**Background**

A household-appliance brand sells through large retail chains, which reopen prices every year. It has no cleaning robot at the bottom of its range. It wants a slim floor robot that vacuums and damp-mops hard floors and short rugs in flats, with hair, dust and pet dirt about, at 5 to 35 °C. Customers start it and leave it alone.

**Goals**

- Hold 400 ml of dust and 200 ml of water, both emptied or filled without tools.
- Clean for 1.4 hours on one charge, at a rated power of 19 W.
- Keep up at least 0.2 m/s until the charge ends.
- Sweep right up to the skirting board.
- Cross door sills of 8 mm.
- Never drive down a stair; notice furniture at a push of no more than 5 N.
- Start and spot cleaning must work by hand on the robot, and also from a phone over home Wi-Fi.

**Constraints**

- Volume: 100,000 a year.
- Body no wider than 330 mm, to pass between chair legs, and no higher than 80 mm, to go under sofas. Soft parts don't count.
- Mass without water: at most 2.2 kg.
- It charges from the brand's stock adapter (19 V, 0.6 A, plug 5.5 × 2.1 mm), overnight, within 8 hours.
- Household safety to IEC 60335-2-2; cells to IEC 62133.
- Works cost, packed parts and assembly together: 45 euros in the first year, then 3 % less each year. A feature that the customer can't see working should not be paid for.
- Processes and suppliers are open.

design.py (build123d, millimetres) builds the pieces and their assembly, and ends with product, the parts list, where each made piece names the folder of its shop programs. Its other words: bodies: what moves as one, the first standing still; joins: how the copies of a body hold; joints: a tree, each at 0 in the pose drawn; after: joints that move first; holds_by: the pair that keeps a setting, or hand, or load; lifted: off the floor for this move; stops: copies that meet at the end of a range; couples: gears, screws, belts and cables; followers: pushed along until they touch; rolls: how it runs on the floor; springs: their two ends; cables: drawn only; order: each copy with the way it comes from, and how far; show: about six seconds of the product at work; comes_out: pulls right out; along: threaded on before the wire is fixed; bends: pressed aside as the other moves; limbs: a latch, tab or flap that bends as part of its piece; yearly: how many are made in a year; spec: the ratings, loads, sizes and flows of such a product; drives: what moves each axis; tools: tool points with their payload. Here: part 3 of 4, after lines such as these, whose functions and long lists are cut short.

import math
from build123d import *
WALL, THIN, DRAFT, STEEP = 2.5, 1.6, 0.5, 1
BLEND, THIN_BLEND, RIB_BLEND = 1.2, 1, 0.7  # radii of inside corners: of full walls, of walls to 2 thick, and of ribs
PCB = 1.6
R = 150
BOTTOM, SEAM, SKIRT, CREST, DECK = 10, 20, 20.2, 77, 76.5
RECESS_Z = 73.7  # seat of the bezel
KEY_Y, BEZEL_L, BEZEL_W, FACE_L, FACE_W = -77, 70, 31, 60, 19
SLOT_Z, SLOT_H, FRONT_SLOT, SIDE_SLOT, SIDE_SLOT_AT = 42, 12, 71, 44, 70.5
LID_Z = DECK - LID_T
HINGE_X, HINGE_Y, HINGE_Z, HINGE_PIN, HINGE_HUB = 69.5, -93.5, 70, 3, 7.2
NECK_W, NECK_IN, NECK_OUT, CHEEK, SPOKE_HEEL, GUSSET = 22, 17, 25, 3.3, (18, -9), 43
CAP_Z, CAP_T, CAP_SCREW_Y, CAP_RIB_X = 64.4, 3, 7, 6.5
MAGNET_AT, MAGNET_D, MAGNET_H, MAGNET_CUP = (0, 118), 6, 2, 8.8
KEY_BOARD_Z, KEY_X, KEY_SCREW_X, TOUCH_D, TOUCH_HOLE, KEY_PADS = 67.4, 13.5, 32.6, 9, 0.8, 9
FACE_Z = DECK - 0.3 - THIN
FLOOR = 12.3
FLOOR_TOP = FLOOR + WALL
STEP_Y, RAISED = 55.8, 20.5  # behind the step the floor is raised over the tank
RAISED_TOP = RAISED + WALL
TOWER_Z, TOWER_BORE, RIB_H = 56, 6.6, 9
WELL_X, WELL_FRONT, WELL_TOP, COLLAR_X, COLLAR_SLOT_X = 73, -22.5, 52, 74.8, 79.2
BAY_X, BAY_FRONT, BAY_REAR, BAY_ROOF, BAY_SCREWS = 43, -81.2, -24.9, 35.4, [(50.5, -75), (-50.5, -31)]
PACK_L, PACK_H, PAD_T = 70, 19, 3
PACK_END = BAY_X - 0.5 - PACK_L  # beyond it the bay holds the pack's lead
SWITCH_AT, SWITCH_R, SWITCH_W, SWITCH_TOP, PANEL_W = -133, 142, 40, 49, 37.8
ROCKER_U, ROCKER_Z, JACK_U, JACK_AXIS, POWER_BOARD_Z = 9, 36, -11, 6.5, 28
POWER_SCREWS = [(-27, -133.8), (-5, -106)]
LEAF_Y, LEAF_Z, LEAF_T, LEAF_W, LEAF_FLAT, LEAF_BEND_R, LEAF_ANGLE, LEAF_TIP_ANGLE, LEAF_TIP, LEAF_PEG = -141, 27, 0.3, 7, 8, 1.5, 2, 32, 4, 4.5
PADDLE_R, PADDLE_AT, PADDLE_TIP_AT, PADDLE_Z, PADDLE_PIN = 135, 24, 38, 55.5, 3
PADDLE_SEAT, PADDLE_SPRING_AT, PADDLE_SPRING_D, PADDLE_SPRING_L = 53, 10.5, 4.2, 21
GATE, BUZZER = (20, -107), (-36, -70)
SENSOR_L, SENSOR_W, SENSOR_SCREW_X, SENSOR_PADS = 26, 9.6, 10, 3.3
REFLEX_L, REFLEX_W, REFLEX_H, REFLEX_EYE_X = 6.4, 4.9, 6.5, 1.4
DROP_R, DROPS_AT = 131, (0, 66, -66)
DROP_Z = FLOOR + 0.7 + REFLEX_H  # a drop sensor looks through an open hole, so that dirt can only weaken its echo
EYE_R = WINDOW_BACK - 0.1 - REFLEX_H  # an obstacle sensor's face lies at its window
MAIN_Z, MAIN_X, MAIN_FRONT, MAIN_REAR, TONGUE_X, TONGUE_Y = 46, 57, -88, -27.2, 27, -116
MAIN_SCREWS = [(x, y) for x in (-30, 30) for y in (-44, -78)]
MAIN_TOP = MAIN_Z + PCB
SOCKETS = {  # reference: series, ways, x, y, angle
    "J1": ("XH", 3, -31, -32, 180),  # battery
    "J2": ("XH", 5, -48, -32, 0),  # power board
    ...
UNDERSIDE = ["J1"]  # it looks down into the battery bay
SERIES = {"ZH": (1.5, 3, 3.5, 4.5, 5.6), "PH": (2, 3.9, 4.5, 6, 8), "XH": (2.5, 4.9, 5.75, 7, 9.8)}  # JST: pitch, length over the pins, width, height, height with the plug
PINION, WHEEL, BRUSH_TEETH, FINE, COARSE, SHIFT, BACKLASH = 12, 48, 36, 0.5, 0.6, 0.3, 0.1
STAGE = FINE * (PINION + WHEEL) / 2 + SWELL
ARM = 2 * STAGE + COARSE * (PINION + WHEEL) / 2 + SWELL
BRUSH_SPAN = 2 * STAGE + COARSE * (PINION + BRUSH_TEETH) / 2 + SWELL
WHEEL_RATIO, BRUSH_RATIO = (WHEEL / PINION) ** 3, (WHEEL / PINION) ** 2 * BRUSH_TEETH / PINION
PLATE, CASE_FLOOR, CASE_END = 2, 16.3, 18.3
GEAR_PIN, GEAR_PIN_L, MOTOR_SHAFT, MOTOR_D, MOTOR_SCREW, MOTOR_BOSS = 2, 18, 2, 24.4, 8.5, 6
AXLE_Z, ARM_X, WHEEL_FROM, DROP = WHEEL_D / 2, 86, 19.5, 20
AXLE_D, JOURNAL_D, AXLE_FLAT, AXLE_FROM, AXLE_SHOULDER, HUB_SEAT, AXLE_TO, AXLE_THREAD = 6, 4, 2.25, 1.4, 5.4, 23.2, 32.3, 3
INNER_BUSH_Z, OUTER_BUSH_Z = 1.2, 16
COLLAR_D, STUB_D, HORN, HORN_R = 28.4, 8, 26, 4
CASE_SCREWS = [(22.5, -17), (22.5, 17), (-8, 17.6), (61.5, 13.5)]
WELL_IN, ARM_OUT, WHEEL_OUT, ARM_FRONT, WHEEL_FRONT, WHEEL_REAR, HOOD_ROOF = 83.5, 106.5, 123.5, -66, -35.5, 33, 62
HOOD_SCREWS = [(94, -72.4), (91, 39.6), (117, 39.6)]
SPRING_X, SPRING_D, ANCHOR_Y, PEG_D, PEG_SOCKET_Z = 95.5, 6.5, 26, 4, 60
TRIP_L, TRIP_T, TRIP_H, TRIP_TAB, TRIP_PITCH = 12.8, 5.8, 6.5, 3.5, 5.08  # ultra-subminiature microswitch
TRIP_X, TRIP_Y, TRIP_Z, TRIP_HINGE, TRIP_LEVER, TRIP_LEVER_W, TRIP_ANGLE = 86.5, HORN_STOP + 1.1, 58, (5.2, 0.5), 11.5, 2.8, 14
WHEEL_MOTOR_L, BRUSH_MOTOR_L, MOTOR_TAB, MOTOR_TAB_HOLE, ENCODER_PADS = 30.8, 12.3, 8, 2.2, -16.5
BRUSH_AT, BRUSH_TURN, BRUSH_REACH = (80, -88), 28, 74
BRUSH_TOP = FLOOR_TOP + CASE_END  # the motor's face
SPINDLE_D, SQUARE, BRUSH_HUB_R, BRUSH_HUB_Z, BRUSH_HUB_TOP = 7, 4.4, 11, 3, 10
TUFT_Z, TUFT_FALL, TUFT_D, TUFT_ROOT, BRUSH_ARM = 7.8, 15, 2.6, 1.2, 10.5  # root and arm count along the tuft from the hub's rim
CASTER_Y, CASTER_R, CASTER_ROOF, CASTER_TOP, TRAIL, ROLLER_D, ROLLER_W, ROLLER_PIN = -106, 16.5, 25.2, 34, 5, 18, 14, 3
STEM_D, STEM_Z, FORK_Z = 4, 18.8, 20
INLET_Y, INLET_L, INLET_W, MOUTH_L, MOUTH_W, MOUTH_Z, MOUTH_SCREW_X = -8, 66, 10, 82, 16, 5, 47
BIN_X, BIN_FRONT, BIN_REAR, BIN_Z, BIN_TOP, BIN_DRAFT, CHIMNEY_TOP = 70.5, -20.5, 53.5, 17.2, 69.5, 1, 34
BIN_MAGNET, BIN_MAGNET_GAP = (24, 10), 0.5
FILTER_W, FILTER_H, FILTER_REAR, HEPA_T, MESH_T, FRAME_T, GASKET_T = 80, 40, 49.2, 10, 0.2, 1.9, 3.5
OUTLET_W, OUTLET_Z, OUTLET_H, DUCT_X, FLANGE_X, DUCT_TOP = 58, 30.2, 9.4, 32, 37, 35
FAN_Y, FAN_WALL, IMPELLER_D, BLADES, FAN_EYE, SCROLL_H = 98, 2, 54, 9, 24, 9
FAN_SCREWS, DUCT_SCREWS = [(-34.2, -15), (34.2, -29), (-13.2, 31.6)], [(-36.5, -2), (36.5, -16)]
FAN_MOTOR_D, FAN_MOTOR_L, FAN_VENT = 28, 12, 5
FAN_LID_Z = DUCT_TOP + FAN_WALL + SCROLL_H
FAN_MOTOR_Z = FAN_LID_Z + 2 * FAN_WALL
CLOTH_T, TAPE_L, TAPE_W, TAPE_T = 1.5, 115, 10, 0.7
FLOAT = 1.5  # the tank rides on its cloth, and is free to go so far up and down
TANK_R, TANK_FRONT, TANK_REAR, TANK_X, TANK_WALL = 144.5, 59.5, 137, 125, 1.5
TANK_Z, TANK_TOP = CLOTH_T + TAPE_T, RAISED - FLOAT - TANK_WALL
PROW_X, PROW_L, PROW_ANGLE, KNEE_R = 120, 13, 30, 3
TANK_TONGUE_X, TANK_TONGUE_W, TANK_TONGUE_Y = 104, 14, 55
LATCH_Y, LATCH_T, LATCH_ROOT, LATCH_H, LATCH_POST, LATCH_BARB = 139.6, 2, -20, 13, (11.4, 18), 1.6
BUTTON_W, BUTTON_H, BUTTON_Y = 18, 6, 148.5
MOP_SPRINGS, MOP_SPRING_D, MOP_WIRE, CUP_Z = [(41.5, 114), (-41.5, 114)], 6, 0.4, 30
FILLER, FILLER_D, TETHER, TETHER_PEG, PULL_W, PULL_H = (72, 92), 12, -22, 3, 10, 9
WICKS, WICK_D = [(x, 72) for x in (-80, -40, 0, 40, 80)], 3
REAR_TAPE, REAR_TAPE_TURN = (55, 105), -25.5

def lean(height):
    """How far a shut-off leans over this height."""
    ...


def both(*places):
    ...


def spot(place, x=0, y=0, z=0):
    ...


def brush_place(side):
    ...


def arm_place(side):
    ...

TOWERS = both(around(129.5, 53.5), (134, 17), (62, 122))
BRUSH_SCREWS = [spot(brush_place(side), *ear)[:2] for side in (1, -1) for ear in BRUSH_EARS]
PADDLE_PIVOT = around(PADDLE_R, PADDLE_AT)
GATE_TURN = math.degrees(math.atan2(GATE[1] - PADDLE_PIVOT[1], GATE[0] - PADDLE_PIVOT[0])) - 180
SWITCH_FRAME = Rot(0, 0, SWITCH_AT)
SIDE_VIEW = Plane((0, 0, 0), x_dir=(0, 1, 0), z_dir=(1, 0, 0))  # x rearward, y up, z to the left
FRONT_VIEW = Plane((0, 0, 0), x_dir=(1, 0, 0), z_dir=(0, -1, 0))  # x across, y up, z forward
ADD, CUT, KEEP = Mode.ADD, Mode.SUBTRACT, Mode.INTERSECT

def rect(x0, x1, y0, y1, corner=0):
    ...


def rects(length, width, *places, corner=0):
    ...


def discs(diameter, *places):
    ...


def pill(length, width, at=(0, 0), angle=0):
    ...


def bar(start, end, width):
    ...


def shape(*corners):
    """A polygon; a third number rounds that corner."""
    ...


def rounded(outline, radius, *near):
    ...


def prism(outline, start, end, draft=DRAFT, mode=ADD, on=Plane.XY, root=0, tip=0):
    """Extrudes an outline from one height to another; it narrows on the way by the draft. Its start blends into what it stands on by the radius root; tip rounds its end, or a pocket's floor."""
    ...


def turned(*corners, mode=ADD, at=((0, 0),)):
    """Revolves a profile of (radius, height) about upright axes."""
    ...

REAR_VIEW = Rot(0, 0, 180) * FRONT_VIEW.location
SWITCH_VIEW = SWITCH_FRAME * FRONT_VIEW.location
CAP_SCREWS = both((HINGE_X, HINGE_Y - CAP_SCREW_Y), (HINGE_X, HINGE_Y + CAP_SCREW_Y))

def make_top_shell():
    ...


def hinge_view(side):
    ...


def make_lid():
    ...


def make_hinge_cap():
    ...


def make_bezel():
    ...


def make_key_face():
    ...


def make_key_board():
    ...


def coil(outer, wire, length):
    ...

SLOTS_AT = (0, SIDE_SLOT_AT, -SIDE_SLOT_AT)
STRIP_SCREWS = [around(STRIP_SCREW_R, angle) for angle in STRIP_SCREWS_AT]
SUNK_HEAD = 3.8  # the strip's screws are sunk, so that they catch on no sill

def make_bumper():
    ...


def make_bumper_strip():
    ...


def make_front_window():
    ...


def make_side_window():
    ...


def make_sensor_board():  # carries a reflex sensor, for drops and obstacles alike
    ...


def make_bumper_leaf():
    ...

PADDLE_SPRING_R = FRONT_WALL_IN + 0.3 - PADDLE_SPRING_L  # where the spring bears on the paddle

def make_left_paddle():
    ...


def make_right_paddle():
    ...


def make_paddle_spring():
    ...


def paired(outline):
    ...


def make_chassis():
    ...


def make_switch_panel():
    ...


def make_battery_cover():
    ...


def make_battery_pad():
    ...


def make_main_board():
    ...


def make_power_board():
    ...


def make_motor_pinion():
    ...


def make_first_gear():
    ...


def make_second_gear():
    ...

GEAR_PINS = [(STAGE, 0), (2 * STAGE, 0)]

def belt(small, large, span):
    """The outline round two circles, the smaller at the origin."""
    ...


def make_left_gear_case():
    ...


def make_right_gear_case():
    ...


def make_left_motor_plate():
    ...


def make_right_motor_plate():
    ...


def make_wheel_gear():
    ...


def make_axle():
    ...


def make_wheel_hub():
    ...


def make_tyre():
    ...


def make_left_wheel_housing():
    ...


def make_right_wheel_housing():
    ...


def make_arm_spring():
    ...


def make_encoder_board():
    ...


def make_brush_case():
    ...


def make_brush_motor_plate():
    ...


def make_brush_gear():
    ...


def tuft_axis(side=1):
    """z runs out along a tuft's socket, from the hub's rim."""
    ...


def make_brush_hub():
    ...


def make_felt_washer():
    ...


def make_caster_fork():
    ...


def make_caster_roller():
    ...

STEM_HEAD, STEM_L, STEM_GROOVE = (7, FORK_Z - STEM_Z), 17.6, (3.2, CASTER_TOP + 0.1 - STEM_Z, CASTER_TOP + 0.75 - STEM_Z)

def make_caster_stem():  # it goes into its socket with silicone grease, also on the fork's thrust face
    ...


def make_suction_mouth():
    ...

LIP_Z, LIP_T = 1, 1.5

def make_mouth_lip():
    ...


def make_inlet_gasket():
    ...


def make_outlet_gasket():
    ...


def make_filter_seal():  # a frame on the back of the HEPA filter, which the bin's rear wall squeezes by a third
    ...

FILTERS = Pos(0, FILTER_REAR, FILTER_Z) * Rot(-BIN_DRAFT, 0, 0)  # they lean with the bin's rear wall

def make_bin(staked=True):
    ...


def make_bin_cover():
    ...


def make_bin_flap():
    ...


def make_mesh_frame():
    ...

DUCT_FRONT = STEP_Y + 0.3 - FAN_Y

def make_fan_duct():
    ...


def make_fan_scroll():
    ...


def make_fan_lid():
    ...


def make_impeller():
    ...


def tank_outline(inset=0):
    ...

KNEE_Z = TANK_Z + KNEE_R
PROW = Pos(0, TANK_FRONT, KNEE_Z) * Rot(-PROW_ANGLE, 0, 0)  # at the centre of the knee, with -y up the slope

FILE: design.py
def prow_layer(inner, outer, length):
    """Side view of a layer that runs from the tank's bottom round the knee, between two radii, and up the prow."""
    flat = lambda r: (TANK_FRONT + 1.2, KNEE_Z - r)
    knee = lambda r: (TANK_FRONT - r * math.tan(math.radians(PROW_ANGLE / 2)), KNEE_Z - r, r)
    nose = lambda r: spot(PROW, 0, -length, -r)[1:]
    return shape(flat(inner), knee(inner), nose(inner), nose(outer), knee(outer), flat(outer))


CATCH_Z = RAISED_TOP + FLOAT


def latch_taper():
    """Front view of the latch's post, which narrows from its foot to its barb."""
    (left, right), heights = LATCH_POST, (TANK_Z, CUP_Z)
    return shape(*[(left - lean(CATCH_Z - z), z) for z in heights], *[(right + lean(CATCH_Z - z), z) for z in heights[::-1]])


def make_tank():
    floor, back = TANK_Z + TANK_WALL, LATCH_Y + LATCH_T
    with BuildPart() as prow:  # it rides up on a sill
        prism(rect(-PROW_X, PROW_X, 0, R), TANK_Z, FLOOR)
        prism(prow_layer(KNEE_R - TANK_WALL, KNEE_R, PROW_L), -R, R, 0, KEEP, SIDE_VIEW)
    with BuildPart() as post:
        barbed = [(LATCH_Y - 0.1, TANK_Z), (back - 0.2, TANK_Z), (back, CATCH_Z), (back + LATCH_BARB, CATCH_Z), (back + LATCH_BARB - 0.05, CATCH_Z + 0.7), (back - 0.7, CATCH_Z + 4), (LATCH_Y + 0.15, CATCH_Z + 4)]
        prism(shape(*barbed), -R, R, 0, on=SIDE_VIEW)
        prism(latch_taper(), -R, R, 0, KEEP, FRONT_VIEW)
    with BuildPart() as tank:
        prism(tank_outline(), TANK_Z, TANK_TOP)
        add(prow.part)
        # latch: a spring arm along the rear wall, with a button under the rim and a barbed post at its end
        arm = rect(LATCH_ROOT, LATCH_POST[0] + 0.5, LATCH_Y, back) + rect(LATCH_ROOT, LATCH_ROOT + 2.4, TANK_REAR, back) + rect(LATCH_ROOT - 2, LATCH_ROOT + 4.4, TANK_REAR - 0.5, TANK_REAR)
        prism(rounded(arm, THIN_BLEND, (LATCH_ROOT, TANK_REAR), (LATCH_ROOT + 2.4, TANK_REAR), (LATCH_ROOT + 2.4, LATCH_Y), (LATCH_ROOT, back)), TANK_Z, TANK_Z + LATCH_H)
        button = rect(-BUTTON_W / 2, BUTTON_W / 2, back, BUTTON_Y) + rect(-BUTTON_W / 2 - 1.5, BUTTON_W / 2 + 1.5, back - 1, back)
        prism(rounded(button, BLEND, *both((BUTTON_W / 2, back), (BUTTON_W / 2, BUTTON_Y))), TANK_Z, TANK_Z + BUTTON_H)
        prism(rects(BUTTON_W / 2 - 2.2, BUTTON_Y - back - TANK_WALL, *both((BUTTON_W / 4 - 0.4, (back + BUTTON_Y - TANK_WALL) / 2 + 0.05)), corner=1), TANK_Z + BUTTON_H, floor, mode=CUT, tip=RIB_BLEND)
        add(post.part)
        prism(tank_outline(TANK_WALL), TANK_TOP, floor, mode=CUT, tip=TANK_WALL / 2)
        prism(rects(1.3, 40, *both((25, 105))), floor, TANK_TOP, root=RIB_BLEND)  # baffles
        prism(discs(WICK_D + 2.6, *WICKS), floor, floor + 1.5, 0)
        prism(discs(WICK_D - 0.2, *WICKS), TANK_Z, TANK_TOP, 0, CUT)
    return tank.part


TANK_DECK = TANK_TOP + TANK_WALL
FILLER_SEAT = TANK_DECK - 2.2


def plug_outline(grow=0):
    return discs(FILLER_D + 4.6 + 2 * grow) + bar((0, 0), (TETHER, 0), 3 + 2 * grow) + discs(TETHER_PEG + 3 + 2 * grow, (TETHER, 0))


def make_tank_top():
    filler = Pos(*FILLER)
    with BuildPart() as top:
        tongues = paired(rect(TANK_TONGUE_X - TANK_TONGUE_W / 2, TANK_TONGUE_X + TANK_TONGUE_W / 2, TANK_TONGUE_Y, TANK_FRONT + 3, 2)
                         + rect(TANK_TONGUE_X - TANK_TONGUE_W, TANK_TONGUE_X + TANK_TONGUE_W, STEP_Y + WALL + 0.5, TANK_FRONT + 3))  # their shoulders bear on the step
        prism(tank_outline() + tongues, TANK_TOP, TANK_DECK, 0, tip=0.8)  # its rounded edge clears the blends of the chassis
        prism(tank_outline(TANK_WALL + 0.1) - tank_outline(TANK_WALL + 1.3), TANK_TOP, TANK_TOP - 1.2, 0)
        prism(filler * plug_outline(0.6 + TANK_WALL), TANK_TOP, FILLER_SEAT - TANK_WALL, 0)
        prism(filler * plug_outline(0.6), TANK_DECK, FILLER_SEAT, 0, CUT)
        prism(filler * (discs(FILLER_D) + discs(TETHER_PEG, (TETHER, 0))), FILLER_SEAT, TANK_Z, 0, CUT)
        prism(discs(MOP_SPRING_D - 1.6, *MOP_SPRINGS), TANK_DECK, TANK_DECK + 1.2, 30)  # seats of the springs
    return top.part


def make_tank_plug():
    stem, peg = FILLER_D / 2 + 0.3, TETHER_PEG / 2 + 0.15
    with BuildPart() as plug:
        prism(plug_outline(), 0, 1.2, 0)  # with its tether
        turned((0, 0.4), (stem - 1.8, 0.4), (stem - 1.7, -4), (stem - 0.7, -4), (stem, -3), (stem, 0.4), (stem + 1.5, 0.4), (stem + 1.5, 2, 0.5), (0, 2))
        prism(discs(2 * stem - 3.6), 0, 0.4, 0, CUT)
        turned((0, 0), (peg, 0), (peg, -TANK_WALL), (peg + 0.4, -TANK_WALL - 0.2), (peg - 0.6, -4), (0, -4), at=[(TETHER, 0)])  # the tether's barb stays in the tank
        prism(rects(PULL_W, 2, corner=0.6), 2, PULL_H + 1, 0)  # pull tab, with a bead
        prism(discs(2.8, (0, PULL_H + 0.6)), -PULL_W / 2, PULL_W / 2, 0, on=SIDE_VIEW)
        prism(discs(1, (0, 3)), 0, 2, 0, CUT)  # vent
    return plug.part


def make_mop_spring():
    return coil(MOP_SPRING_D, MOP_WIRE, CUP_Z - TANK_DECK)


CLOTH_R, CLOTH_UP = KNEE_R + TAPE_T, PROW_L - 0.5


def cloth_outline(ahead=0):
    return tank_outline(1) + rect(-PROW_X, PROW_X, TANK_FRONT - ahead, TANK_FRONT + 2)


def make_mop_cloth():  # its leading edge is turned up the prow and held there, clear of the floor
    with BuildPart() as cloth:
        prism(cloth_outline(), 0, CLOTH_T, 0)
        prism(prow_layer(CLOTH_R, CLOTH_R + CLOTH_T, CLOTH_UP), -PROW_X, PROW_X, 0, on=SIDE_VIEW)
    return cloth.part


# ---- Bought parts
def make_screw(diameter, length, head, high, point):
    with BuildPart() as screw:
        turned((0, -length), (max(diameter / 2 - point / 2, 0.2), -length), (diameter / 2, point - length), (diameter / 2, 0), (head / 2, 0), (head / 2, high / 2), (head / 3, high), (0, high))
        prism(rects(head / 2, head / 9) + rects(head / 9, head / 2), high, high / 3, 0, CUT)
    return screw.part


def make_sunk_screw(diameter, length, point):
    with BuildPart() as screw:
        turned((0, -length), (0.2, -length), (diameter / 2, point - length), (diameter / 2, -1.1), (SUNK_HEAD / 2, -0.3), (SUNK_HEAD / 2, 0), (0, 0))
        prism(rects(2, 0.45) + rects(0.45, 2), 0, -0.9, 0, CUT)
    return screw.part


def make_lock_washer():
    with BuildPart() as washer:
        prism(discs(6.2) - discs(3.1) - rect(0, 4, -0.15, 0.15), 0, 0.8, 0)
    return washer.part


def make_reflex_sensor():
    with BuildPart() as sensor:
        prism(rects(REFLEX_L, REFLEX_W, corner=1), 0, REFLEX_H, 0)
        prism(discs(2.2, *both((REFLEX_EYE_X, 0))), REFLEX_H, REFLEX_H - 0.8, 0, CUT)
    return sensor.part


def make_ring(bore, outside, length, edge=0):
    with BuildPart() as ring:
        prism(discs(outside), 0, length, 0)
        if edge:
            chamfer(ring.edges().filter_by(GeomType.CIRCLE), edge)
        if bore:
            prism(discs(bore), 0, length, 0, CUT)
    return ring.part


def make_motor(diameter, length, thread, brushed=True):
    with BuildPart() as motor:
        turned((0, 0), (diameter / 2, 0, 0.8), (diameter / 2, 2.5 - length), (diameter / 2 - 0.4, 2.5 - length), (diameter / 2 - 0.4, -length), (0, -length))
        prism(discs(MOTOR_BOSS), 0, 1.2, 0)
        if brushed:
            prism(discs(MOTOR_BOSS), -length, -length - 1.2, 0)
            prism(rects(2, 0.4, (0, MOTOR_TAB), (0, -MOTOR_TAB)), -length, -length - 2.5, 0)
        else:
            prism(discs(FAN_VENT, *both((MOTOR_SCREW, 0))), 0, -length, 0, CUT)
        prism(discs(MOTOR_SHAFT + 0.04), -length - 2, 2, 0, CUT)
        prism(discs(thread, (0, MOTOR_SCREW), (0, -MOTOR_SCREW)), 0, -4, 0, CUT)
    return motor.part


def make_rotor(behind, ahead):
    with BuildPart() as rotor:
        prism(discs(MOTOR_SHAFT), -behind, ahead, 0)
        chamfer(rotor.edges().filter_by(GeomType.CIRCLE), 0.2)
    return rotor.part


def make_clip():
    with BuildPart() as clip:
        prism(discs(7) - discs(STEM_GROOVE[0]) - shape((1.3, 0), (2.2, 4), (-2.2, 4), (-1.3, 0)), 0, 0.6, 0)
    return clip.part


LOOM_R, TIE_Z = 1.6, -19
LOOM_AT = MOTOR_D / 2 + LOOM_R


def make_cable_tie():
    with BuildPart() as tie:
        prism(belt(LOOM_R + 1, MOTOR_D / 2 + 1, LOOM_AT) - belt(LOOM_R, MOTOR_D / 2, LOOM_AT), -1.25, 1.25, 0, on=Pos(-LOOM_AT, 0, 0))
        prism(rect(MOTOR_D / 2 + 0.3, MOTOR_D / 2 + 4, -2.2, 2.2), -2.2, 2.2, 0)
    return tie.part


def make_battery():
    with BuildPart() as pack:  # three 18650 cells and their protection board in a sleeve
        prism(pill(55.8, PACK_H), -PACK_L / 2, PACK_L / 2, 0, on=Plane.YZ)
        prism(discs(8, *[(y, z) for y in (-9.2, 9.2) for z in (-12.5, 12.5)]), -PACK_L / 2, PACK_L / 2, 0, CUT, Plane.YZ)
    return pack.part


def make_tuft():  # drawn as the floor bends it; free, it is straight and ends 9 below the floor
    x, _, z = spot(tuft_axis(), z=BRUSH_ARM + 2)
    thick, fall = 1.2, math.radians(TUFT_FALL)
    with BuildSketch() as side:
        with BuildLine():
            bow = JernArc((x, z), (math.cos(fall), -math.sin(fall)), (z - thick / 2) / (1 - math.cos(fall)), TUFT_FALL)
            Line(bow @ 1, (BRUSH_REACH + 1, thick / 2))
        trace(line_width=thick)
    with BuildPart() as tuft:
        prism(Sketch() + [bar((x - 1, k * 0.13), (BRUSH_REACH - 0.4, k * 1.4), 0.8) for k in range(-3, 4)], -1, TUFT_Z, 0)
        prism(side.sketch, -10, 10, 0, KEEP, FRONT_VIEW)
        prism(discs(TUFT_D), TUFT_ROOT, BRUSH_ARM + 3, 0, on=tuft_axis())
    return tuft.part

def make_touch_spring():  # electrode of a touch key; its leg is soldered through the board
    wire = 0.4
    with BuildPart() as spring:
        prism(discs(TOUCH_D) - discs(TOUCH_D - 2 * wire), 0, FACE_Z - KEY_BOARD_Z - PCB, 0)
        prism(rect(-wire / 2, (TOUCH_D - wire) / 2, -wire / 2, wire / 2), 0, wire, 0)
        prism(discs(wire - 0.02), 0, -PCB - 1, 0)
    return spring.part


def make_trip_switch():
    y, z = TRIP_HINGE
    with BuildPart() as switch:
        prism(rects(TRIP_T, TRIP_L), 0, -TRIP_H, 0)
        prism(rects(0.9, 0.4, *[(0, k * TRIP_PITCH) for k in (-1, 0, 1)]), -TRIP_H, -TRIP_H - TRIP_TAB, 0)
        prism(rects(0.35, 1.6, *both((TRIP_LEVER_W / 2 + 0.2, y))), 0, z + 0.5, 0)
        prism(discs(0.65, (y, z)), -TRIP_T, TRIP_T, 0, CUT, SIDE_VIEW)
        prism(discs(2, *both((3.25, -5))), -TRIP_T, TRIP_T, 0, CUT, SIDE_VIEW)
    return switch.part


def make_trip_lever():
    with BuildPart() as lever:
        free = Pos(0, *TRIP_HINGE) * Rot(-TRIP_ANGLE, 0, 0)
        prism(rect(-TRIP_LEVER_W / 2, TRIP_LEVER_W / 2, -TRIP_LEVER, 0), -0.15, 0.15, 0, on=free)
        prism(discs(0.6), -TRIP_LEVER_W / 2 - 0.35, TRIP_LEVER_W / 2 + 0.35, 0, on=free * SIDE_VIEW.location)
    return lever.part


def make_hepa_filter():
    pleats = [(-FILTER_W / 2 + 2 + k * (FILTER_W - 4) / 30, 1 + (HEPA_T - 3) * (k % 2)) for k in range(31)]
    with BuildPart() as cartridge:
        prism(rect(-FILTER_W / 2, FILTER_W / 2, 0, HEPA_T), 0, FILTER_H, 0)
        prism(rect(-FILTER_W / 2 + 2.5, FILTER_W / 2 - 2.5, 0, HEPA_T), 2, FILTER_H - 2, 0, CUT)
        prism(shape(*pleats, *[(x, y + 1) for x, y in pleats[::-1]]), 2, FILTER_H - 2, 0)
    return cartridge.part


def make_strip(length, width, thickness):
    with BuildPart() as strip:
        prism(rects(length, width), 0, thickness, 0)
    return strip.part


def make_socket(series, ways):
    pitch, ends, width, high, _ = SERIES[series]
    length = (ways - 1) * pitch + ends
    with BuildPart() as socket:
        prism(rects(length, width), 0, high, 0)
        prism(rects(length - 1.2, width - 1.2) + rects(max(length - 3.6, pitch), 2, (0, width / 2)), 1.5, high, 0, CUT)
    return socket.part


def make_plug(series, ways):
    pitch, ends, width, high, mated = SERIES[series]
    length = (ways - 1) * pitch + ends
    with BuildPart() as plug:
        prism(rects(length - 1.16, width - 1.16) + rects(max(length - 3.6, pitch) - 0.2, 1, (0, width / 2 - 0.5)), 1.5, mated, 0)  # the rib keys it
        prism(rects(length, width - 1.2), min(high + 0.8, mated - 0.8), mated, 0)
    return plug.part


def make_gate():
    with BuildPart() as gate:
        prism(rects(8, 4.2), 0, 5.6, 0)
        prism(rects(3.6, 5), 1.6, 6, 0, CUT)
    return gate.part


ROCKER_TABS = (0, 7)


def make_switch_housing():
    with BuildPart() as housing:
        prism(rects(21, 15, corner=1), 0, 2, 0)
        prism(rects(18.9, 12.7), 0, -12.5, 0)
        prism(Sketch() + [shape((s * 9.4, -1.5), (s * 10.15, -2.9), (s * 9.4, -8)) for s in (1, -1)], -2.8, 2.8, 0, on=FRONT_VIEW)  # snap wedges
        prism(rects(16.9, 11.3), -4.6, 2, 0, CUT)
        prism(discs(1.3, (0, 1)), -6.1, 6.1, 0, CUT, FRONT_VIEW)
        prism(rects(0.8, 4.8, *[(x, 0) for x in ROCKER_TABS]), -12.5, -20, 0)
    return housing.part


def make_switch_rocker():
    with BuildPart() as rocker:
        tilted = Pos(0, 0, 1) * Rot(0, 10, 0) * FRONT_VIEW.location
        prism(discs(16.6) & shape((0, 1.3), (8.3, 2.8), (8.3, -2), (-8.3, -2), (-8.3, 2.8)), -5.5, 5.5, 0, on=tilted)
        prism(discs(1.2), -6.05, 6.05, 0, on=tilted)
    return rocker.part


# ---- Where the copies stand
SIDES, HANDS = (1, -1), {1: "left", -1: "right"}
FLIP = Rot(180, 0, 0)
ARMS, BRUSHES = [arm_place(side) for side in SIDES], [brush_place(side) for side in SIDES]
GEARBOXES = ARMS + BRUSHES
DROP_PLACES = [Rot(0, 0, angle) * Pos(0, -DROP_R, DROP_Z + PCB) * Rot(0, 180, 0) for angle in DROPS_AT]
EYE_PLACES = [Rot(0, 0, angle) * FRONT_VIEW.location * Pos(0, SLOT_Z, EYE_R - PCB) for angle in SLOTS_AT]
ENCODER = Pos(0, 0, -WHEEL_MOTOR_L - 0.3) * FLIP
BRUSH_CLOCK = 360 / BRUSH_TEETH
BRUSH_HUBS = [Pos(side * BRUSH_AT[0], BRUSH_AT[1], 0) * Rot(0, 0, side * (BRUSH_TURN + BRUSH_CLOCK)) for side in SIDES]
PADDLE_SPRINGS = [Rot(0, 0, side * PADDLE_SPRING_AT) * FRONT_VIEW.location * Pos(0, PADDLE_Z, PADDLE_SPRING_R) for side in SIDES]
ARM_SPRINGS = [Pos(side * SPRING_X, -ARM + PEG_D / 2 + 0.04, AXLE_Z + HORN) * Rot(-90, 0, 0) for side in SIDES]
TRIPS = [Pos(side * TRIP_X, TRIP_Y, TRIP_Z) * FRONT_VIEW.location for side in SIDES]
TAPES = [*[PROW * Pos(side * PROW_X / 2, 1 + TAPE_W / 2 - CLOTH_UP, -CLOTH_R) for side in SIDES],
         *[Pos(side * REAR_TAPE[0], REAR_TAPE[1], CLOTH_T) * Rot(0, 0, side * REAR_TAPE_TURN) for side in SIDES]]
MESH = FILTERS * Pos(0, -HEPA_T, 0) * FRONT_VIEW.location
LEAF = FRONT_VIEW.location * Pos(0, LEAF_Z, -LEAF_Y)
FAN, FAN_MOTOR = Pos(0, FAN_Y, 0), Pos(0, FAN_Y, FAN_MOTOR_Z) * FLIP
ROCKER = SWITCH_VIEW * Pos(ROCKER_U, ROCKER_Z, SWITCH_R) * Rot(0, 0, 90)
BATTERY_AT, BATTERY_TOP = (PACK_END + PACK_L / 2, (BAY_FRONT + BAY_REAR) / 2), FLOOR + 2 + PACK_H
PLUG_KINDS = sorted({socket[:2] for socket in SOCKETS.values()})


def socket_place(reference):
    x, y, angle = SOCKETS[reference][2:]
    return (Pos(x, y, MAIN_Z) * FLIP if reference in UNDERSIDE else Pos(x, y, MAIN_TOP)) * Rot(0, 0, angle)


def socket_places(series, ways):
    return [socket_place(reference) for reference in SOCKETS if SOCKETS[reference][:2] == (series, ways)]


def socket_name(reference, what="socket"):
    series, ways = SOCKETS[reference][:2]
    same = [r for r in SOCKETS if SOCKETS[r][:2] == (series, ways)]
    return f"{series}{ways} {what}-{same.index(reference) + 1}"


if __name__ == "__main__":
    small, small_long = (make_screw(2.2, length, 4.2, 1.8, 1.8) for length in (6.5, 9.5))
    screw, screw_long = (make_screw(2.9, length, 5.5, 2.4, 2.3) for length in (9.5, 19))
    m2, m3, m3_long = make_screw(2, 4, 4, 1.6, 0.25), make_screw(3, 5, 5.6, 2.4, 0.35), make_screw(3, 6, 5.6, 2.4, 0.35)
    sunk, lock_washer, hinge_pin, reflex = make_sunk_screw(2.2, 6.5, 1.8), make_lock_washer(), make_ring(0, HINGE_PIN, NECK_W, 0.3), make_reflex_sensor()
    magnet, gear_pin = make_ring(0, MAGNET_D, MAGNET_H, 0.2), make_ring(0, GEAR_PIN, GEAR_PIN_L, 0.2)
    inner_bush, outer_bush, washer = make_ring(JOURNAL_D, JOURNAL_D + 4, 4, 0.2), make_ring(AXLE_D, AXLE_D + 4, 6, 0.2), make_ring(3.2, 7, 0.5)
    wheel_motor, wheel_rotor = make_motor(MOTOR_D, WHEEL_MOTOR_L, 3), make_rotor(WHEEL_MOTOR_L + 7, 8)
    brush_motor, brush_rotor = make_motor(MOTOR_D, BRUSH_MOTOR_L, 2), make_rotor(BRUSH_MOTOR_L, 8)
    encoder_magnet, wick, tape = make_ring(MOTOR_SHAFT - 0.03, 14, 2.5), make_ring(0, WICK_D, 5), make_strip(TAPE_L, TAPE_W, TAPE_T)
    cable_tie, trip_switch, trip_lever = make_cable_tie(), make_trip_switch(), make_trip_lever()
    sockets, plugs = ({kind: make(*kind) for kind in PLUG_KINDS} for make in (make_socket, make_plug))
    hinge_cap, touch_spring, side_window, sensor_board, mop_spring = make_hinge_cap(), make_touch_spring(), make_side_window(), make_sensor_board(), make_mop_spring()
    pinion, first_gear, second_gear, wheel_gear, brush_gear = make_motor_pinion(), make_first_gear(), make_second_gear(), make_wheel_gear(), make_brush_gear()
    axle, wheel_hub, tyre, encoder_board, arm_spring, paddle_spring = make_axle(), make_wheel_hub(), make_tyre(), make_encoder_board(), make_arm_spring(), make_paddle_spring()
    brush_case, brush_plate, brush_hub, tuft, felt, gate = make_brush_case(), make_brush_motor_plate(), make_brush_hub(), make_tuft(), make_felt_washer(), make_gate()
    assembly = Compound(children=[
        Location() * make_chassis(),  # Chassis-1
        Location() * make_top_shell(),  # Top shell-1
        *[Pos(x, y, TOWER_Z - 2) * FLIP * screw for x, y in TOWERS],  # Shell screw
        Location() * make_lid(),  # Lid-1
        *[Pos(side * HINGE_X, HINGE_Y, CAP_Z) * hinge_cap for side in SIDES],  # Hinge cap
        *[Pos(x, y, CAP_Z) * FLIP * screw for x, y in CAP_SCREWS],  # Hinge screw
        *[hinge_view(side) * Pos(0, 0, -NECK_W / 2) * hinge_pin for side in SIDES],  # Hinge pin
        *[Pos(*MAGNET_AT, LID_Z - MAGNET_H - drop) * magnet for drop in (0, MAGNET_H + 0.2)],  # Lid magnet
        Pos(0, KEY_Y, RECESS_Z) * make_bezel(),  # Bezel-1
        Pos(0, KEY_Y, RECESS_Z) * make_key_face(),  # Key face-1
        Pos(0, KEY_Y, KEY_BOARD_Z) * make_key_board(),  # Key board-1
        *[Pos(side * KEY_X, KEY_Y, KEY_BOARD_Z + PCB) * touch_spring for side in SIDES],  # Touch spring
        *[Pos(side * KEY_SCREW_X, KEY_Y, KEY_BOARD_Z) * FLIP * small for side in SIDES],  # Key screw
        Location() * make_bumper(),  # Bumper-1
        Location() * make_bumper_strip(),  # Bumper strip-1
        *[Pos(x, y, BOTTOM) * FLIP * sunk for x, y in STRIP_SCREWS],  # Strip screw
        Location() * make_front_window(),  # Front window-1
        *[Rot(0, 0, side * SIDE_SLOT_AT) * side_window for side in SIDES],  # Side window
        *[place * sensor_board for place in DROP_PLACES + EYE_PLACES],  # Sensor board
        *[place * Pos(0, 0, PCB) * reflex for place in DROP_PLACES + EYE_PLACES],  # Reflex sensor
        *[place * Pos(side * SENSOR_SCREW_X, 0, 0) * FLIP * small for place in DROP_PLACES + EYE_PLACES for side in SIDES],  # Sensor screw
        LEAF * make_bumper_leaf(),  # Bumper leaf-1
        LEAF * Pos(0, 0, LEAF_T) * small,  # Leaf screw-1
        Pos(*PADDLE_PIVOT, PADDLE_SEAT) * make_left_paddle(),  # Left paddle-1
        Pos(-PADDLE_PIVOT[0], PADDLE_PIVOT[1], PADDLE_SEAT) * make_right_paddle(),  # Right paddle-1
        *[place * paddle_spring for place in PADDLE_SPRINGS],  # Paddle spring
        ARMS[0] * make_left_gear_case(),  # Left gear case-1
        ARMS[1] * make_right_gear_case(),  # Right gear case-1
        ARMS[0] * make_left_motor_plate(),  # Left motor plate-1
        ARMS[1] * make_right_motor_plate(),  # Right motor plate-1
        *[arm_place(side) * Pos(x, side * y, 0) * FLIP * small_long for side in SIDES for x, y in CASE_SCREWS],  # Case screw
        *[place * wheel_motor for place in ARMS],  # Wheel motor
        *[place * wheel_rotor for place in ARMS],  # Wheel rotor
        *[place * Pos(0, side * MOTOR_SCREW, PLATE) * m3 for place in ARMS for side in SIDES],  # Wheel motor screw
        *[place * ENCODER * encoder_board for place in ARMS],  # Encoder board
        *[place * ENCODER * Pos(0, 0, PCB + 2.2) * encoder_magnet for place in ARMS],  # Encoder magnet
        *[place * Pos(0, 0, TIE_Z) * cable_tie for place in ARMS],  # Cable tie
        *[place * pinion for place in GEARBOXES],  # Motor pinion
        *[place * Pos(*GEAR_PINS[0]) * first_gear for place in GEARBOXES],  # First gear
        *[place * Pos(*GEAR_PINS[1]) * second_gear for place in GEARBOXES],  # Second gear
        *[place * Pos(x, y) * gear_pin for place in GEARBOXES for x, y in GEAR_PINS],  # Gear pin
        *[place * Pos(ARM, 0, 0) * wheel_gear for place in ARMS],  # Wheel gear
        *[place * Pos(ARM, 0, 0) * axle for place in ARMS],  # Axle
        *[place * Pos(ARM, 0, INNER_BUSH_Z) * inner_bush for place in ARMS],  # Inner bush
        *[place * Pos(ARM, 0, OUTER_BUSH_Z) * outer_bush for place in ARMS],  # Outer bush
        *[place * Pos(ARM, 0, 0) * wheel_hub for place in ARMS],  # Wheel hub
        *[place * Pos(ARM, 0, 0) * tyre for place in ARMS],  # Tyre
        *[place * Pos(ARM, 0, AXLE_TO) * washer for place in ARMS],  # Wheel washer
        *[place * Pos(ARM, 0, AXLE_TO + 0.5) * lock_washer for place in ARMS],  # Lock washer
        *[place * Pos(ARM, 0, AXLE_TO + 1.3) * m3_long for place in ARMS],  # Wheel screw
        *[place * arm_spring for place in ARM_SPRINGS],  # Arm spring
        Location() * make_left_wheel_housing(),  # Left wheel housing-1
        Location() * make_right_wheel_housing(),  # Right wheel housing-1
        *[Pos(x, y, AXLE_Z + 2) * screw for x, y in both(*HOOD_SCREWS)],  # Housing screw
        *[place * trip_switch for place in TRIPS],  # Wheel-drop switch
        *[place * trip_lever for place in TRIPS],  # Switch lever
        *[place * brush_case for place in BRUSHES],  # Brush case
        *[place * brush_plate for place in BRUSHES],  # Brush motor plate
        *[place * brush_motor for place in BRUSHES],  # Brush motor
        *[place * brush_rotor for place in BRUSHES],  # Brush rotor
        *[place * Pos(0, side * MOTOR_SCREW, PLATE) * m2 for place in BRUSHES + [FAN_MOTOR * Pos(0, 0, FAN_WALL - PLATE)] for side in SIDES],  # Motor screw
        *[Pos(x, y, BRUSH_TOP) * small_long for x, y in BRUSH_SCREWS],  # Brush drive screw
        *[brush_place(side) * Pos(BRUSH_SPAN, 0, 0) * Rot(0, 0, -side * BRUSH_CLOCK) * brush_gear for side in SIDES],  # Brush gear
        *[Pos(x, y, BRUSH_HUB_TOP - 0.15) * felt for x, y in both(BRUSH_AT)],  # Felt washer
        *[place * brush_hub for place in BRUSH_HUBS],  # Brush hub
        *[place * Rot(0, 0, angle) * tuft for place in BRUSH_HUBS for angle in (0, 180)],  # Tuft
        Pos(0, CASTER_Y, 0) * make_caster_fork(),  # Caster fork-1
        Pos(0, CASTER_Y, STEM_Z) * make_caster_stem(),  # Caster stem-1
        Pos(0, CASTER_Y, STEM_Z + STEM_GROOVE[1]) * make_clip(),  # Caster clip-1
        Pos(0, CASTER_Y + TRAIL, ROLLER_D / 2) * Rot(0, 90, 0) * make_caster_roller(),  # Caster roller-1
        Pos(-10, CASTER_Y + TRAIL, ROLLER_D / 2) * Rot(0, 90, 0) * make_ring(0, ROLLER_PIN, 20, 0.3),  # Roller pin-1
        Pos(0, INLET_Y, 0) * make_suction_mouth(),  # Suction mouth-1
        Pos(0, INLET_Y + MOUTH_W / 2 + 1.8 + LIP_T, 0) * FRONT_VIEW.location * make_mouth_lip(),  # Mouth lip-1
        *[Pos(side * MOUTH_SCREW_X, INLET_Y, FLOOR + 2) * small for side in SIDES],  # Mouth screw
        Pos(0, INLET_Y, FLOOR_TOP) * make_inlet_gasket(),  # Inlet gasket-1
        Location() * make_bin(),  # Bin-1
        Location() * make_bin_cover(),  # Bin cover-1
        FILTERS * REAR_VIEW * make_filter_seal(),  # Filter seal-1
        *[Pos(x, y, z) * magnet for z in (BIN_Z, BIN_Z - BIN_MAGNET_GAP - MAGNET_H) for x, y in both(BIN_MAGNET)],  # Bin magnet
        Pos(0, 0, CHIMNEY_TOP) * make_bin_flap(),  # Bin flap-1
        MESH * Pos(0, 0, MESH_T) * make_mesh_frame(),  # Mesh frame-1
        MESH * Pos(0, FILTER_H / 2, 0) * make_strip(FILTER_W - 1, FILTER_H - 1, MESH_T),  # Filter mesh-1
        FILTERS * Pos(0, -HEPA_T, 0) * make_hepa_filter(),  # HEPA filter-1
        Pos(0, FAN_Y + DUCT_FRONT, RAISED_TOP) * Rot(-DRAFT, 0, 0) * FRONT_VIEW.location * Pos(0, OUTLET_Z - RAISED_TOP, 0) * make_outlet_gasket(),  # Outlet gasket-1
        FAN * make_fan_duct(),  # Fan duct-1
        *[FAN * Pos(x, y, RAISED_TOP + 9.5) * screw for x, y in DUCT_SCREWS],  # Duct screw
        FAN * make_fan_scroll(),  # Fan scroll-1
        FAN * make_fan_lid(),  # Fan lid-1
        *[FAN * Pos(x, y, FAN_LID_Z + FAN_WALL) * screw_long for x, y in FAN_SCREWS],  # Fan screw
        FAN_MOTOR * make_motor(FAN_MOTOR_D, FAN_MOTOR_L, 2, brushed=False),  # Fan motor-1
        FAN_MOTOR * make_rotor(FAN_MOTOR_L, 10),  # Fan rotor-1
        FAN * make_impeller(),  # Impeller-1
        Location() * make_tank(),  # Tank-1
        Location() * make_tank_top(),  # Tank top-1
        Pos(*FILLER, FILLER_SEAT) * make_tank_plug(),  # Tank plug-1
        *[Pos(x, y, CLOTH_T) * wick for x, y in WICKS],  # Wick
        *[place * tape for place in TAPES],  # Hook tape
        *[Pos(x, y, TANK_DECK) * mop_spring for x, y in MOP_SPRINGS],  # Mop spring
        Location() * make_mop_cloth(),  # Mop cloth-1
        Pos(*BATTERY_AT, BATTERY_TOP - PACK_H / 2) * make_battery(),  # Battery-1
        Pos(*BATTERY_AT, (BATTERY_TOP + BAY_ROOF - PAD_T) / 2) * make_battery_pad(),  # Battery pad-1
        Pos(0, 0, FLOOR) * make_battery_cover(),  # Battery cover-1
        *[Pos(x, y, FLOOR) * FLIP * screw for x, y in BAY_SCREWS],  # Battery screw
        Pos(0, 0, MAIN_Z) * make_main_board(),  # Main board-1
        *[Pos(x, y, MAIN_TOP) * screw for x, y in MAIN_SCREWS],  # Main board screw
        *[Pos(side * GATE[0], GATE[1], MAIN_TOP) * Rot(0, 0, side * GATE_TURN) * gate for side in SIDES],  # Optical gate
        *[place * sockets["ZH", 2] for place in socket_places("ZH", 2)],  # ZH2 socket
        *[place * sockets["ZH", 6] for place in socket_places("ZH", 6)],  # ZH6 socket
        *[place * sockets["PH", 2] for place in socket_places("PH", 2)],  # PH2 socket
        *[place * sockets["PH", 3] for place in socket_places("PH", 3)],  # PH3 socket
        *[place * sockets["PH", 4] for place in socket_places("PH", 4)],  # PH4 socket
        *[place * sockets["PH", 6] for place in socket_places("PH", 6)],  # PH6 socket
        *[place * sockets["XH", 3] for place in socket_places("XH", 3)],  # XH3 socket
        *[place * sockets["XH", 5] for place in socket_places("XH", 5)],  # XH5 socket
        *[place * plugs["ZH", 2] for place in socket_places("ZH", 2)],  # ZH2 plug
        *[place * plugs["ZH", 6] for place in socket_places("ZH", 6)],  # ZH6 plug
        *[place * plugs["PH", 2] for place in socket_places("PH", 2)],  # PH2 plug
        *[place * plugs["PH", 3] for place in socket_places("PH", 3)],  # PH3 plug
        *[place * plugs["PH", 4] for place in socket_places("PH", 4)],  # PH4 plug
        *[place * plugs["PH", 6] for place in socket_places("PH", 6)],  # PH6 plug
        *[place * plugs["XH", 3] for place in socket_places("XH", 3)],  # XH3 plug
        *[place * plugs["XH", 5] for place in socket_places("XH", 5)],  # XH5 plug
        SWITCH_FRAME * Pos(0, 0, POWER_BOARD_Z) * make_power_board(),  # Power board-1
        *[SWITCH_FRAME * Pos(x, y, POWER_BOARD_Z + PCB) * small for x, y in POWER_SCREWS],  # Power board screw
        SWITCH_VIEW * Pos(0, 0, SWITCH_R) * make_switch_panel(),  # Switch panel-1
        ROCKER * make_switch_housing(),  # Master switch-1
        ROCKER * make_switch_rocker(),  # Switch rocker-1
    ])


# ---- The product
def copies(name, first, last=None):
    return [f"{name}-{k}" for k in range(first, (last or first) + 1)]


def made(name, material, finish, **more):
    return {name: {"folder": name.lower().replace(" ", "_"), "material": material, "finish": finish, **more}}


def bought(names, what, **more):
    return {name: {"bought": what, **more} for name in names.split(", ")}


def motor_threads(diameter, pitch):
    return [{"male": False, "d": diameter, "pitch": pitch, "from": [0, side * MOTOR_SCREW, 0], "to": [0, side * MOTOR_SCREW, -4]} for side in SIDES]


def put(names, way=None, travel=60, **more):
    return {"put": [names] if isinstance(names, str) else names, **({"from": list(way), "travel": travel} if way else {}), **more}


def group(name, *steps):
    return {"group": name, "steps": list(steps)}


def hinge(name, on, at, axis, **more):
    return {"name": name, "type": "hinge", "on": on, "moves": name, "at": list(at), "axis": list(axis), **more}


def lead(diameter, colour, *corners):
    """A cable along straight runs between (body, point) corners, bent at three diameters' radius."""
    points, through = [Vector(point) for _, point in corners], []
    for k, (body, _) in enumerate(corners):
        ways = [(points[j + 1] - points[j]) for j in (k - 1, k) if 0 <= j < len(points) - 1]
        back = 3 * diameter * math.tan(math.radians(ways[0].get_angle(ways[-1])) / 2) if len(ways) == 2 else 0
        for way, sign in zip(ways, (-1, 1)):
            point = points[k] + way.normalized() * sign * min(back, 0.98 * way.length if k in (1, len(points) - 2) and (k == 1) == (sign < 0) else 0.49 * way.length)
            through.append([body, [round(v, 2) for v in point], [round(v, 3) for v in way.normalized()]])
    return {"d": diameter, "finish": colour + " plastic", "through": through}


def loom(diameter, colours, first_row, last_row, *corners):
    """Cores that lie in a row at both ends and in a round bundle between. A row is the step from one core to the next."""
    colours, points = colours.split(), [Vector(point) for _, point in corners]
    count, across, frames = len(colours), first_row.normalized(), []
    way = (points[1] - points[0]).normalized()
    for before, here, after in zip(points, points[1:], points[2:]):
        mean = ((here - before).normalized() + (after - here).normalized()).normalized()
        across, way = across - (way + mean) * across.dot(mean) / (1 + way.dot(mean)), mean
        frames.append((across, way.cross(across)))
    radius, cores = 0.53 * diameter / math.sin(math.pi / count), []
    for k, colour in enumerate(colours):
        turn, place = (-1) ** k * ((k + 1) // 2) * 2 * math.pi / count, k - (count - 1) / 2
        shifts = [first_row * place, *[(v * math.sin(turn) - u * math.cos(turn)) * radius for u, v in frames], last_row * place]
        cores.append(lead(diameter, colour, *[(body, point + shift) for (body, _), point, shift in zip(corners, points, shifts)]))
    return cores


def row(place, x=0, y=0, z=0):
    return Vector(spot(place, x, y, z)) - Vector(spot(place))


def plugged(reference, diameter, colours, last_row, *corners):
    series, angle = SOCKETS[reference][0], SOCKETS[reference][4]
    return loom(diameter, colours, row(Rot(0, 0, angle), SERIES[series][0]), last_row, *from_plug(reference), *corners)


def from_plug(reference, shift=0):
    series, _, x, y, _ = SOCKETS[reference]
    return fixed((x, y + shift, MAIN_TOP + SERIES[series][4]), (x, y + shift, LOOP_Z + (series == "XH")))


def fixed(*points):
    return [("frame", point) for point in points]


def into(body, place, x, y, z, run):
    return [(body, spot(place, x, y, z + run)), (body, spot(place, x, y, z))]


UP, DOWN, AHEAD, BEHIND, ACROSS = (0, 0, 1), (0, 0, -1), (0, -1, 0), (0, 1, 0), (1, 0, 0)
GREY, BLACK, WHITE, ACETAL, PANE = "#4a4b50 plastic", "#1c1c1f plastic", "#e9e6dc plastic", "acetal (POM)", "#171b26 plastic"
WHEEL_MOTOR = "brushed DC motor 370, 12 V, 6000 rpm, 2.6 mN m, stall 18 mN m at 1.1 A, knurled shaft, rear shaft"
BRUSH_MOTOR = "brushed DC motor 300, 12 V, 7000 rpm, 0.8 mN m, stall 4.2 mN m at 0.3 A, knurled shaft"
FAN_DRIVE = "vented brushless fan motor 28 x 12 with driver, 12 V, 14 W, 15000 rpm, knurled shaft"
TRIP = "ultra-subminiature microswitch 12.8 x 5.8 x 6.5 with hinge lever, 0.1 A"
SWITCH = "rectangular rocker switch 21 x 15, cut-out 19.2 x 13, 1-pole, 6 A"
WHEEL_RPM, BRUSH_RPM, FAN_RPM, GEAR_EFFICIENCY = 6000, 7000, 15000, 0.73
CHANNEL_X, CHANNEL_Z, CROSSING_Y, LOOP_Z = (WELL_X + WELL_IN) / 2, RAISED_TOP + 3, ARM_FRONT - 4.3, MAIN_TOP + 14.2

bodies, joints, couples, joins, drives, cables, gearbox_steps, fitting_steps = {"frame": []}, [], [], [], [], [], [], []

for n, side in enumerate(SIDES, 1):
    hand, Hand, b = HANDS[side], HANDS[side].title(), n + 2
    out, inboard, arm, box = (side, 0, 0), (-side, 0, 0), arm_place(side), brush_place(side)
    case, plate, pins, brush_pins = f"{Hand} gear case-1", f"{Hand} motor plate-1", copies("Gear pin", 2 * n - 1, 2 * n), copies("Gear pin", 2 * b - 1, 2 * b)
    case_screws, motor_screws = copies("Case screw", 4 * n - 3, 4 * n), copies("Wheel motor screw", 2 * n - 1, 2 * n)
    tufts = copies("Tuft", 2 * n - 1, 2 * n)
    bodies |= {
        f"{hand} arm": [case, plate, *pins, *case_screws, *motor_screws, f"Wheel motor-{n}", f"Encoder board-{n}", f"Cable tie-{n}", f"Inner bush-{n}", f"Outer bush-{n}"],
        f"{hand} wheel": [f"{piece}-{n}" for piece in ("Wheel gear", "Axle", "Wheel hub", "Tyre", "Wheel washer", "Lock washer", "Wheel screw")],
        f"{hand} wheel second gear": [f"Second gear-{n}"], f"{hand} wheel first gear": [f"First gear-{n}"],
        f"{hand} wheel rotor": [f"Wheel rotor-{n}", f"Motor pinion-{n}", f"Encoder magnet-{n}"],
        f"{hand} brush": [f"Brush gear-{n}", f"Brush hub-{n}", *tufts],
        f"{hand} brush second gear": [f"Second gear-{b}"], f"{hand} brush first gear": [f"First gear-{b}"],
        f"{hand} brush rotor": [f"Brush rotor-{n}", f"Motor pinion-{b}"],
        f"{hand} paddle": [f"{Hand} paddle-1"], f"{hand} switch lever": [f"Switch lever-{n}"]}
    joints += [hinge(f"{hand} arm", "frame", spot(arm, z=9), (-1, 0, 0), range=[0, DROP], lifted=True, holds_by="load"),
               hinge(f"{hand} paddle", "frame", (side * PADDLE_PIVOT[0], PADDLE_PIVOT[1], PADDLE_Z), (0, 0, side), range=[-1, 8]),
               hinge(f"{hand} switch lever", "frame", spot(TRIPS[n - 1], 0, *TRIP_HINGE), ACROSS, range=[0, TRIP_ANGLE])]
    for what, on, place, span, axis, k, output, teeth in ((f"{hand} wheel", f"{hand} arm", arm, ARM, ACROSS, n, f"Wheel gear-{n}", WHEEL), (f"{hand} brush", "frame", box, BRUSH_SPAN, (0, 0, -side), b, f"Brush gear-{n}", BRUSH_TEETH)):
        train = [(what, span, output), (f"{what} second gear", 2 * STAGE, f"Second gear-{k}"), (f"{what} first gear", STAGE, f"First gear-{k}"), (f"{what} rotor", 0, f"Motor pinion-{k}")]
        joints += [hinge(name, on, spot(place, x, 0, 9), axis) for name, x, _ in train]
        couples += [{"follows": fast[0], "drive": slow[0], "ratio": -count / PINION, "between": [fast[2], slow[2]]} for slow, fast, count in zip(train, train[1:], (teeth, WHEEL, WHEEL))]
    drives += [  # the bridge limits the wheel motor to 0.55 A
        {"joint": f"{hand} wheel", "by": [f"Wheel motor-{n}", f"Wheel rotor-{n}"], "rated": round(0.0026 * WHEEL_RATIO * GEAR_EFFICIENCY, 2), "peak": 0.4, "speed": round(6 * WHEEL_RPM / WHEEL_RATIO)},
        {"joint": f"{hand} brush", "by": [f"Brush motor-{n}", f"Brush rotor-{n}"], "rated": round(0.0008 * BRUSH_RATIO * GEAR_EFFICIENCY, 3), "peak": 0.14, "speed": round(6 * BRUSH_RPM / BRUSH_RATIO)}]
    joins += [*[[pin, case, "press"] for pin in pins], *[[pin, f"Brush case-{n}", "press"] for pin in brush_pins],
              [f"Outer bush-{n}", case, "press"], [f"Inner bush-{n}", plate, "press"], [f"Wheel gear-{n}", f"Axle-{n}", "press"], [f"Tyre-{n}", f"Wheel hub-{n}", "press"],
              [f"Motor pinion-{n}", f"Wheel rotor-{n}", "press"], [f"Encoder magnet-{n}", f"Wheel rotor-{n}", "press"], [f"Encoder board-{n}", f"Wheel motor-{n}", "solder"],
              [f"Motor pinion-{b}", f"Brush rotor-{n}", "press"], [f"Brush hub-{n}", f"Brush gear-{n}", "snap"], *[[f"Brush hub-{n}", tuft_copy, "overmould"] for tuft_copy in tufts],
              [f"Side window-{n}", "Bumper-1", "glue"], [f"Optical gate-{n}", "Main board-1", "solder"],
              [f"Touch spring-{n}", "Key board-1", "solder"], [f"Cable tie-{n}", f"Wheel motor-{n}", "tie"], [f"Hinge pin-{n}", f"Hinge cap-{n}", "press"],
              [f"Wheel-drop switch-{n}", f"{Hand} wheel housing-1", "press"],
              [f"Bin magnet-{n}", "Bin-1", "glue"], [f"Bin magnet-{n + 2}", "Chassis-1", "glue"]]
    gearbox_steps += [
        group(f"{hand} wheel motor", put(plate), put(f"Inner bush-{n}", out), put([f"Wheel motor-{n}", f"Wheel rotor-{n}"], inboard), put(motor_screws, out), put(f"Motor pinion-{n}", out),
              put(f"Encoder board-{n}", inboard), put(f"Encoder magnet-{n}", inboard), put(f"Cable tie-{n}", in_place="tied")),
        group(f"{hand} axle", put(f"Axle-{n}"), put(f"Wheel gear-{n}", inboard)),
        group(f"{hand} tyred wheel", put(f"Wheel hub-{n}"), put(f"Tyre-{n}", inboard)),
        group(f"{hand} wheel module", put(case), put([f"Outer bush-{n}", *pins], inboard), put(f"@{hand} axle", inboard), put(f"Second gear-{n}", inboard), put(f"First gear-{n}", inboard),
              put(f"@{hand} wheel motor", inboard), put(case_screws, inboard), put(f"@{hand} tyred wheel", out), put(f"Wheel washer-{n}", out), put(f"Lock washer-{n}", out), put(f"Wheel screw-{n}", out)),
        group(f"{hand} brush motor", put(f"Brush motor plate-{n}"), put([f"Brush motor-{n}", f"Brush rotor-{n}"], UP), put(copies("Motor screw", 2 * n - 1, 2 * n), DOWN), put(f"Motor pinion-{b}", DOWN)),
        group(f"{hand} brush drive", put(f"Brush case-{n}"), put(brush_pins, UP), put(f"Brush gear-{n}", UP), put(f"Second gear-{b}", UP), put(f"First gear-{b}", UP), put(f"@{hand} brush motor", UP)),
        group(f"{hand} side brush", put(f"Brush hub-{n}"), *[put(name, row(BRUSH_HUBS[n - 1] * tuft_axis(sign), z=1), 20) for name, sign in zip(tufts, SIDES)])]
    fitting_steps += [put(f"@{hand} brush drive", UP), put(copies("Brush drive screw", 3 * n - 2, 3 * n), UP), put(f"@{hand} wheel module", UP, 80), put(f"Arm spring-{n}", UP),
                      put(f"{Hand} wheel housing-1", UP), put(copies("Housing screw", 3 * n - 2, 3 * n), UP), put([f"Wheel-drop switch-{n}", f"Switch lever-{n}"], UP)]
    wheel_lead, brush_lead, drop_lead, eye_lead, trip_lead = (f"J{k + n}" for k in (3, 5, 8, 11, 14))
    tabs_y, trip_pin = TRIP_Y + TRIP_H + TRIP_TAB, side * SERIES["ZH"][0] / 2
    on_motor = [(f"{hand} arm", spot(arm, x, 0, z)) for x, z in ((-LOOM_AT, TIE_Z + 6), (-LOOM_AT, TIE_Z - 3), (ENCODER_PADS, -WHEEL_MOTOR_L - 0.3))]
    cables += [
        *plugged(wheel_lead, 1, "orange red white yellow black orange" if side > 0 else "brown red white yellow black brown", row(arm, y=2), *fixed((side * 68, -50, LOOP_Z), (side * 75, -63.5, 46)), *on_motor),
        *[lead(1.2, colour, *from_plug(brush_lead, sign), ("frame", (side * (55 + sign), -94, MAIN_TOP + 12)), ("frame", (side * (55 + sign), -99, MAIN_TOP - 0.5)),
               ("frame", spot(box, 6, sign * side * -MOTOR_TAB, -BRUSH_MOTOR_L - 2)), ("frame", spot(box, 1, sign * side * -MOTOR_TAB, -BRUSH_MOTOR_L - 2))) for sign, colour in ((1, "green"), (-1, "blue"))],
        *plugged(drop_lead, 1, "red black yellow", row(DROP_PLACES[n], 2), *fixed((side * 61, -59, LOOP_Z), (side * 68, CROSSING_Y, 42), (side * 114, CROSSING_Y, 42)), *into("frame", DROP_PLACES[n], 0, SENSOR_PADS, 0, -12)),
        *plugged(eye_lead, 1, "red black purple", row(EYE_PLACES[n], 2), *fixed((side * 56.5, -64.5, LOOP_Z), (side * 62, -65.5, 52), (side * 74, CROSSING_Y, 47), (side * 85, CROSSING_Y, 48), (side * 85, -93, 48),
                 (side * 94, -93, 48), (side * 94, CROSSING_Y, 49), (side * 114, CROSSING_Y, 49), (side * 116, -52, 48)), *into("bumper", EYE_PLACES[n], 0, SENSOR_PADS, 0, -11)),
        *[lead(0.8, "grey", *fixed(spot(socket_place(trip_lead), u * trip_pin, 0, SERIES["ZH"][4]), spot(socket_place(trip_lead), u * trip_pin, 0, LOOP_Z - MAIN_TOP - u), (side * 56, -38, LOOP_Z - u), (side * 70, -38, z), (side * 79, -38, z),
                                   (side * 79, tabs_y + 2.8, z), (side * TRIP_X, tabs_y + 2.8, z), (side * TRIP_X, tabs_y, z))) for u, z in ((1, TRIP_Z - TRIP_PITCH), (-1, TRIP_Z + TRIP_PITCH))]]
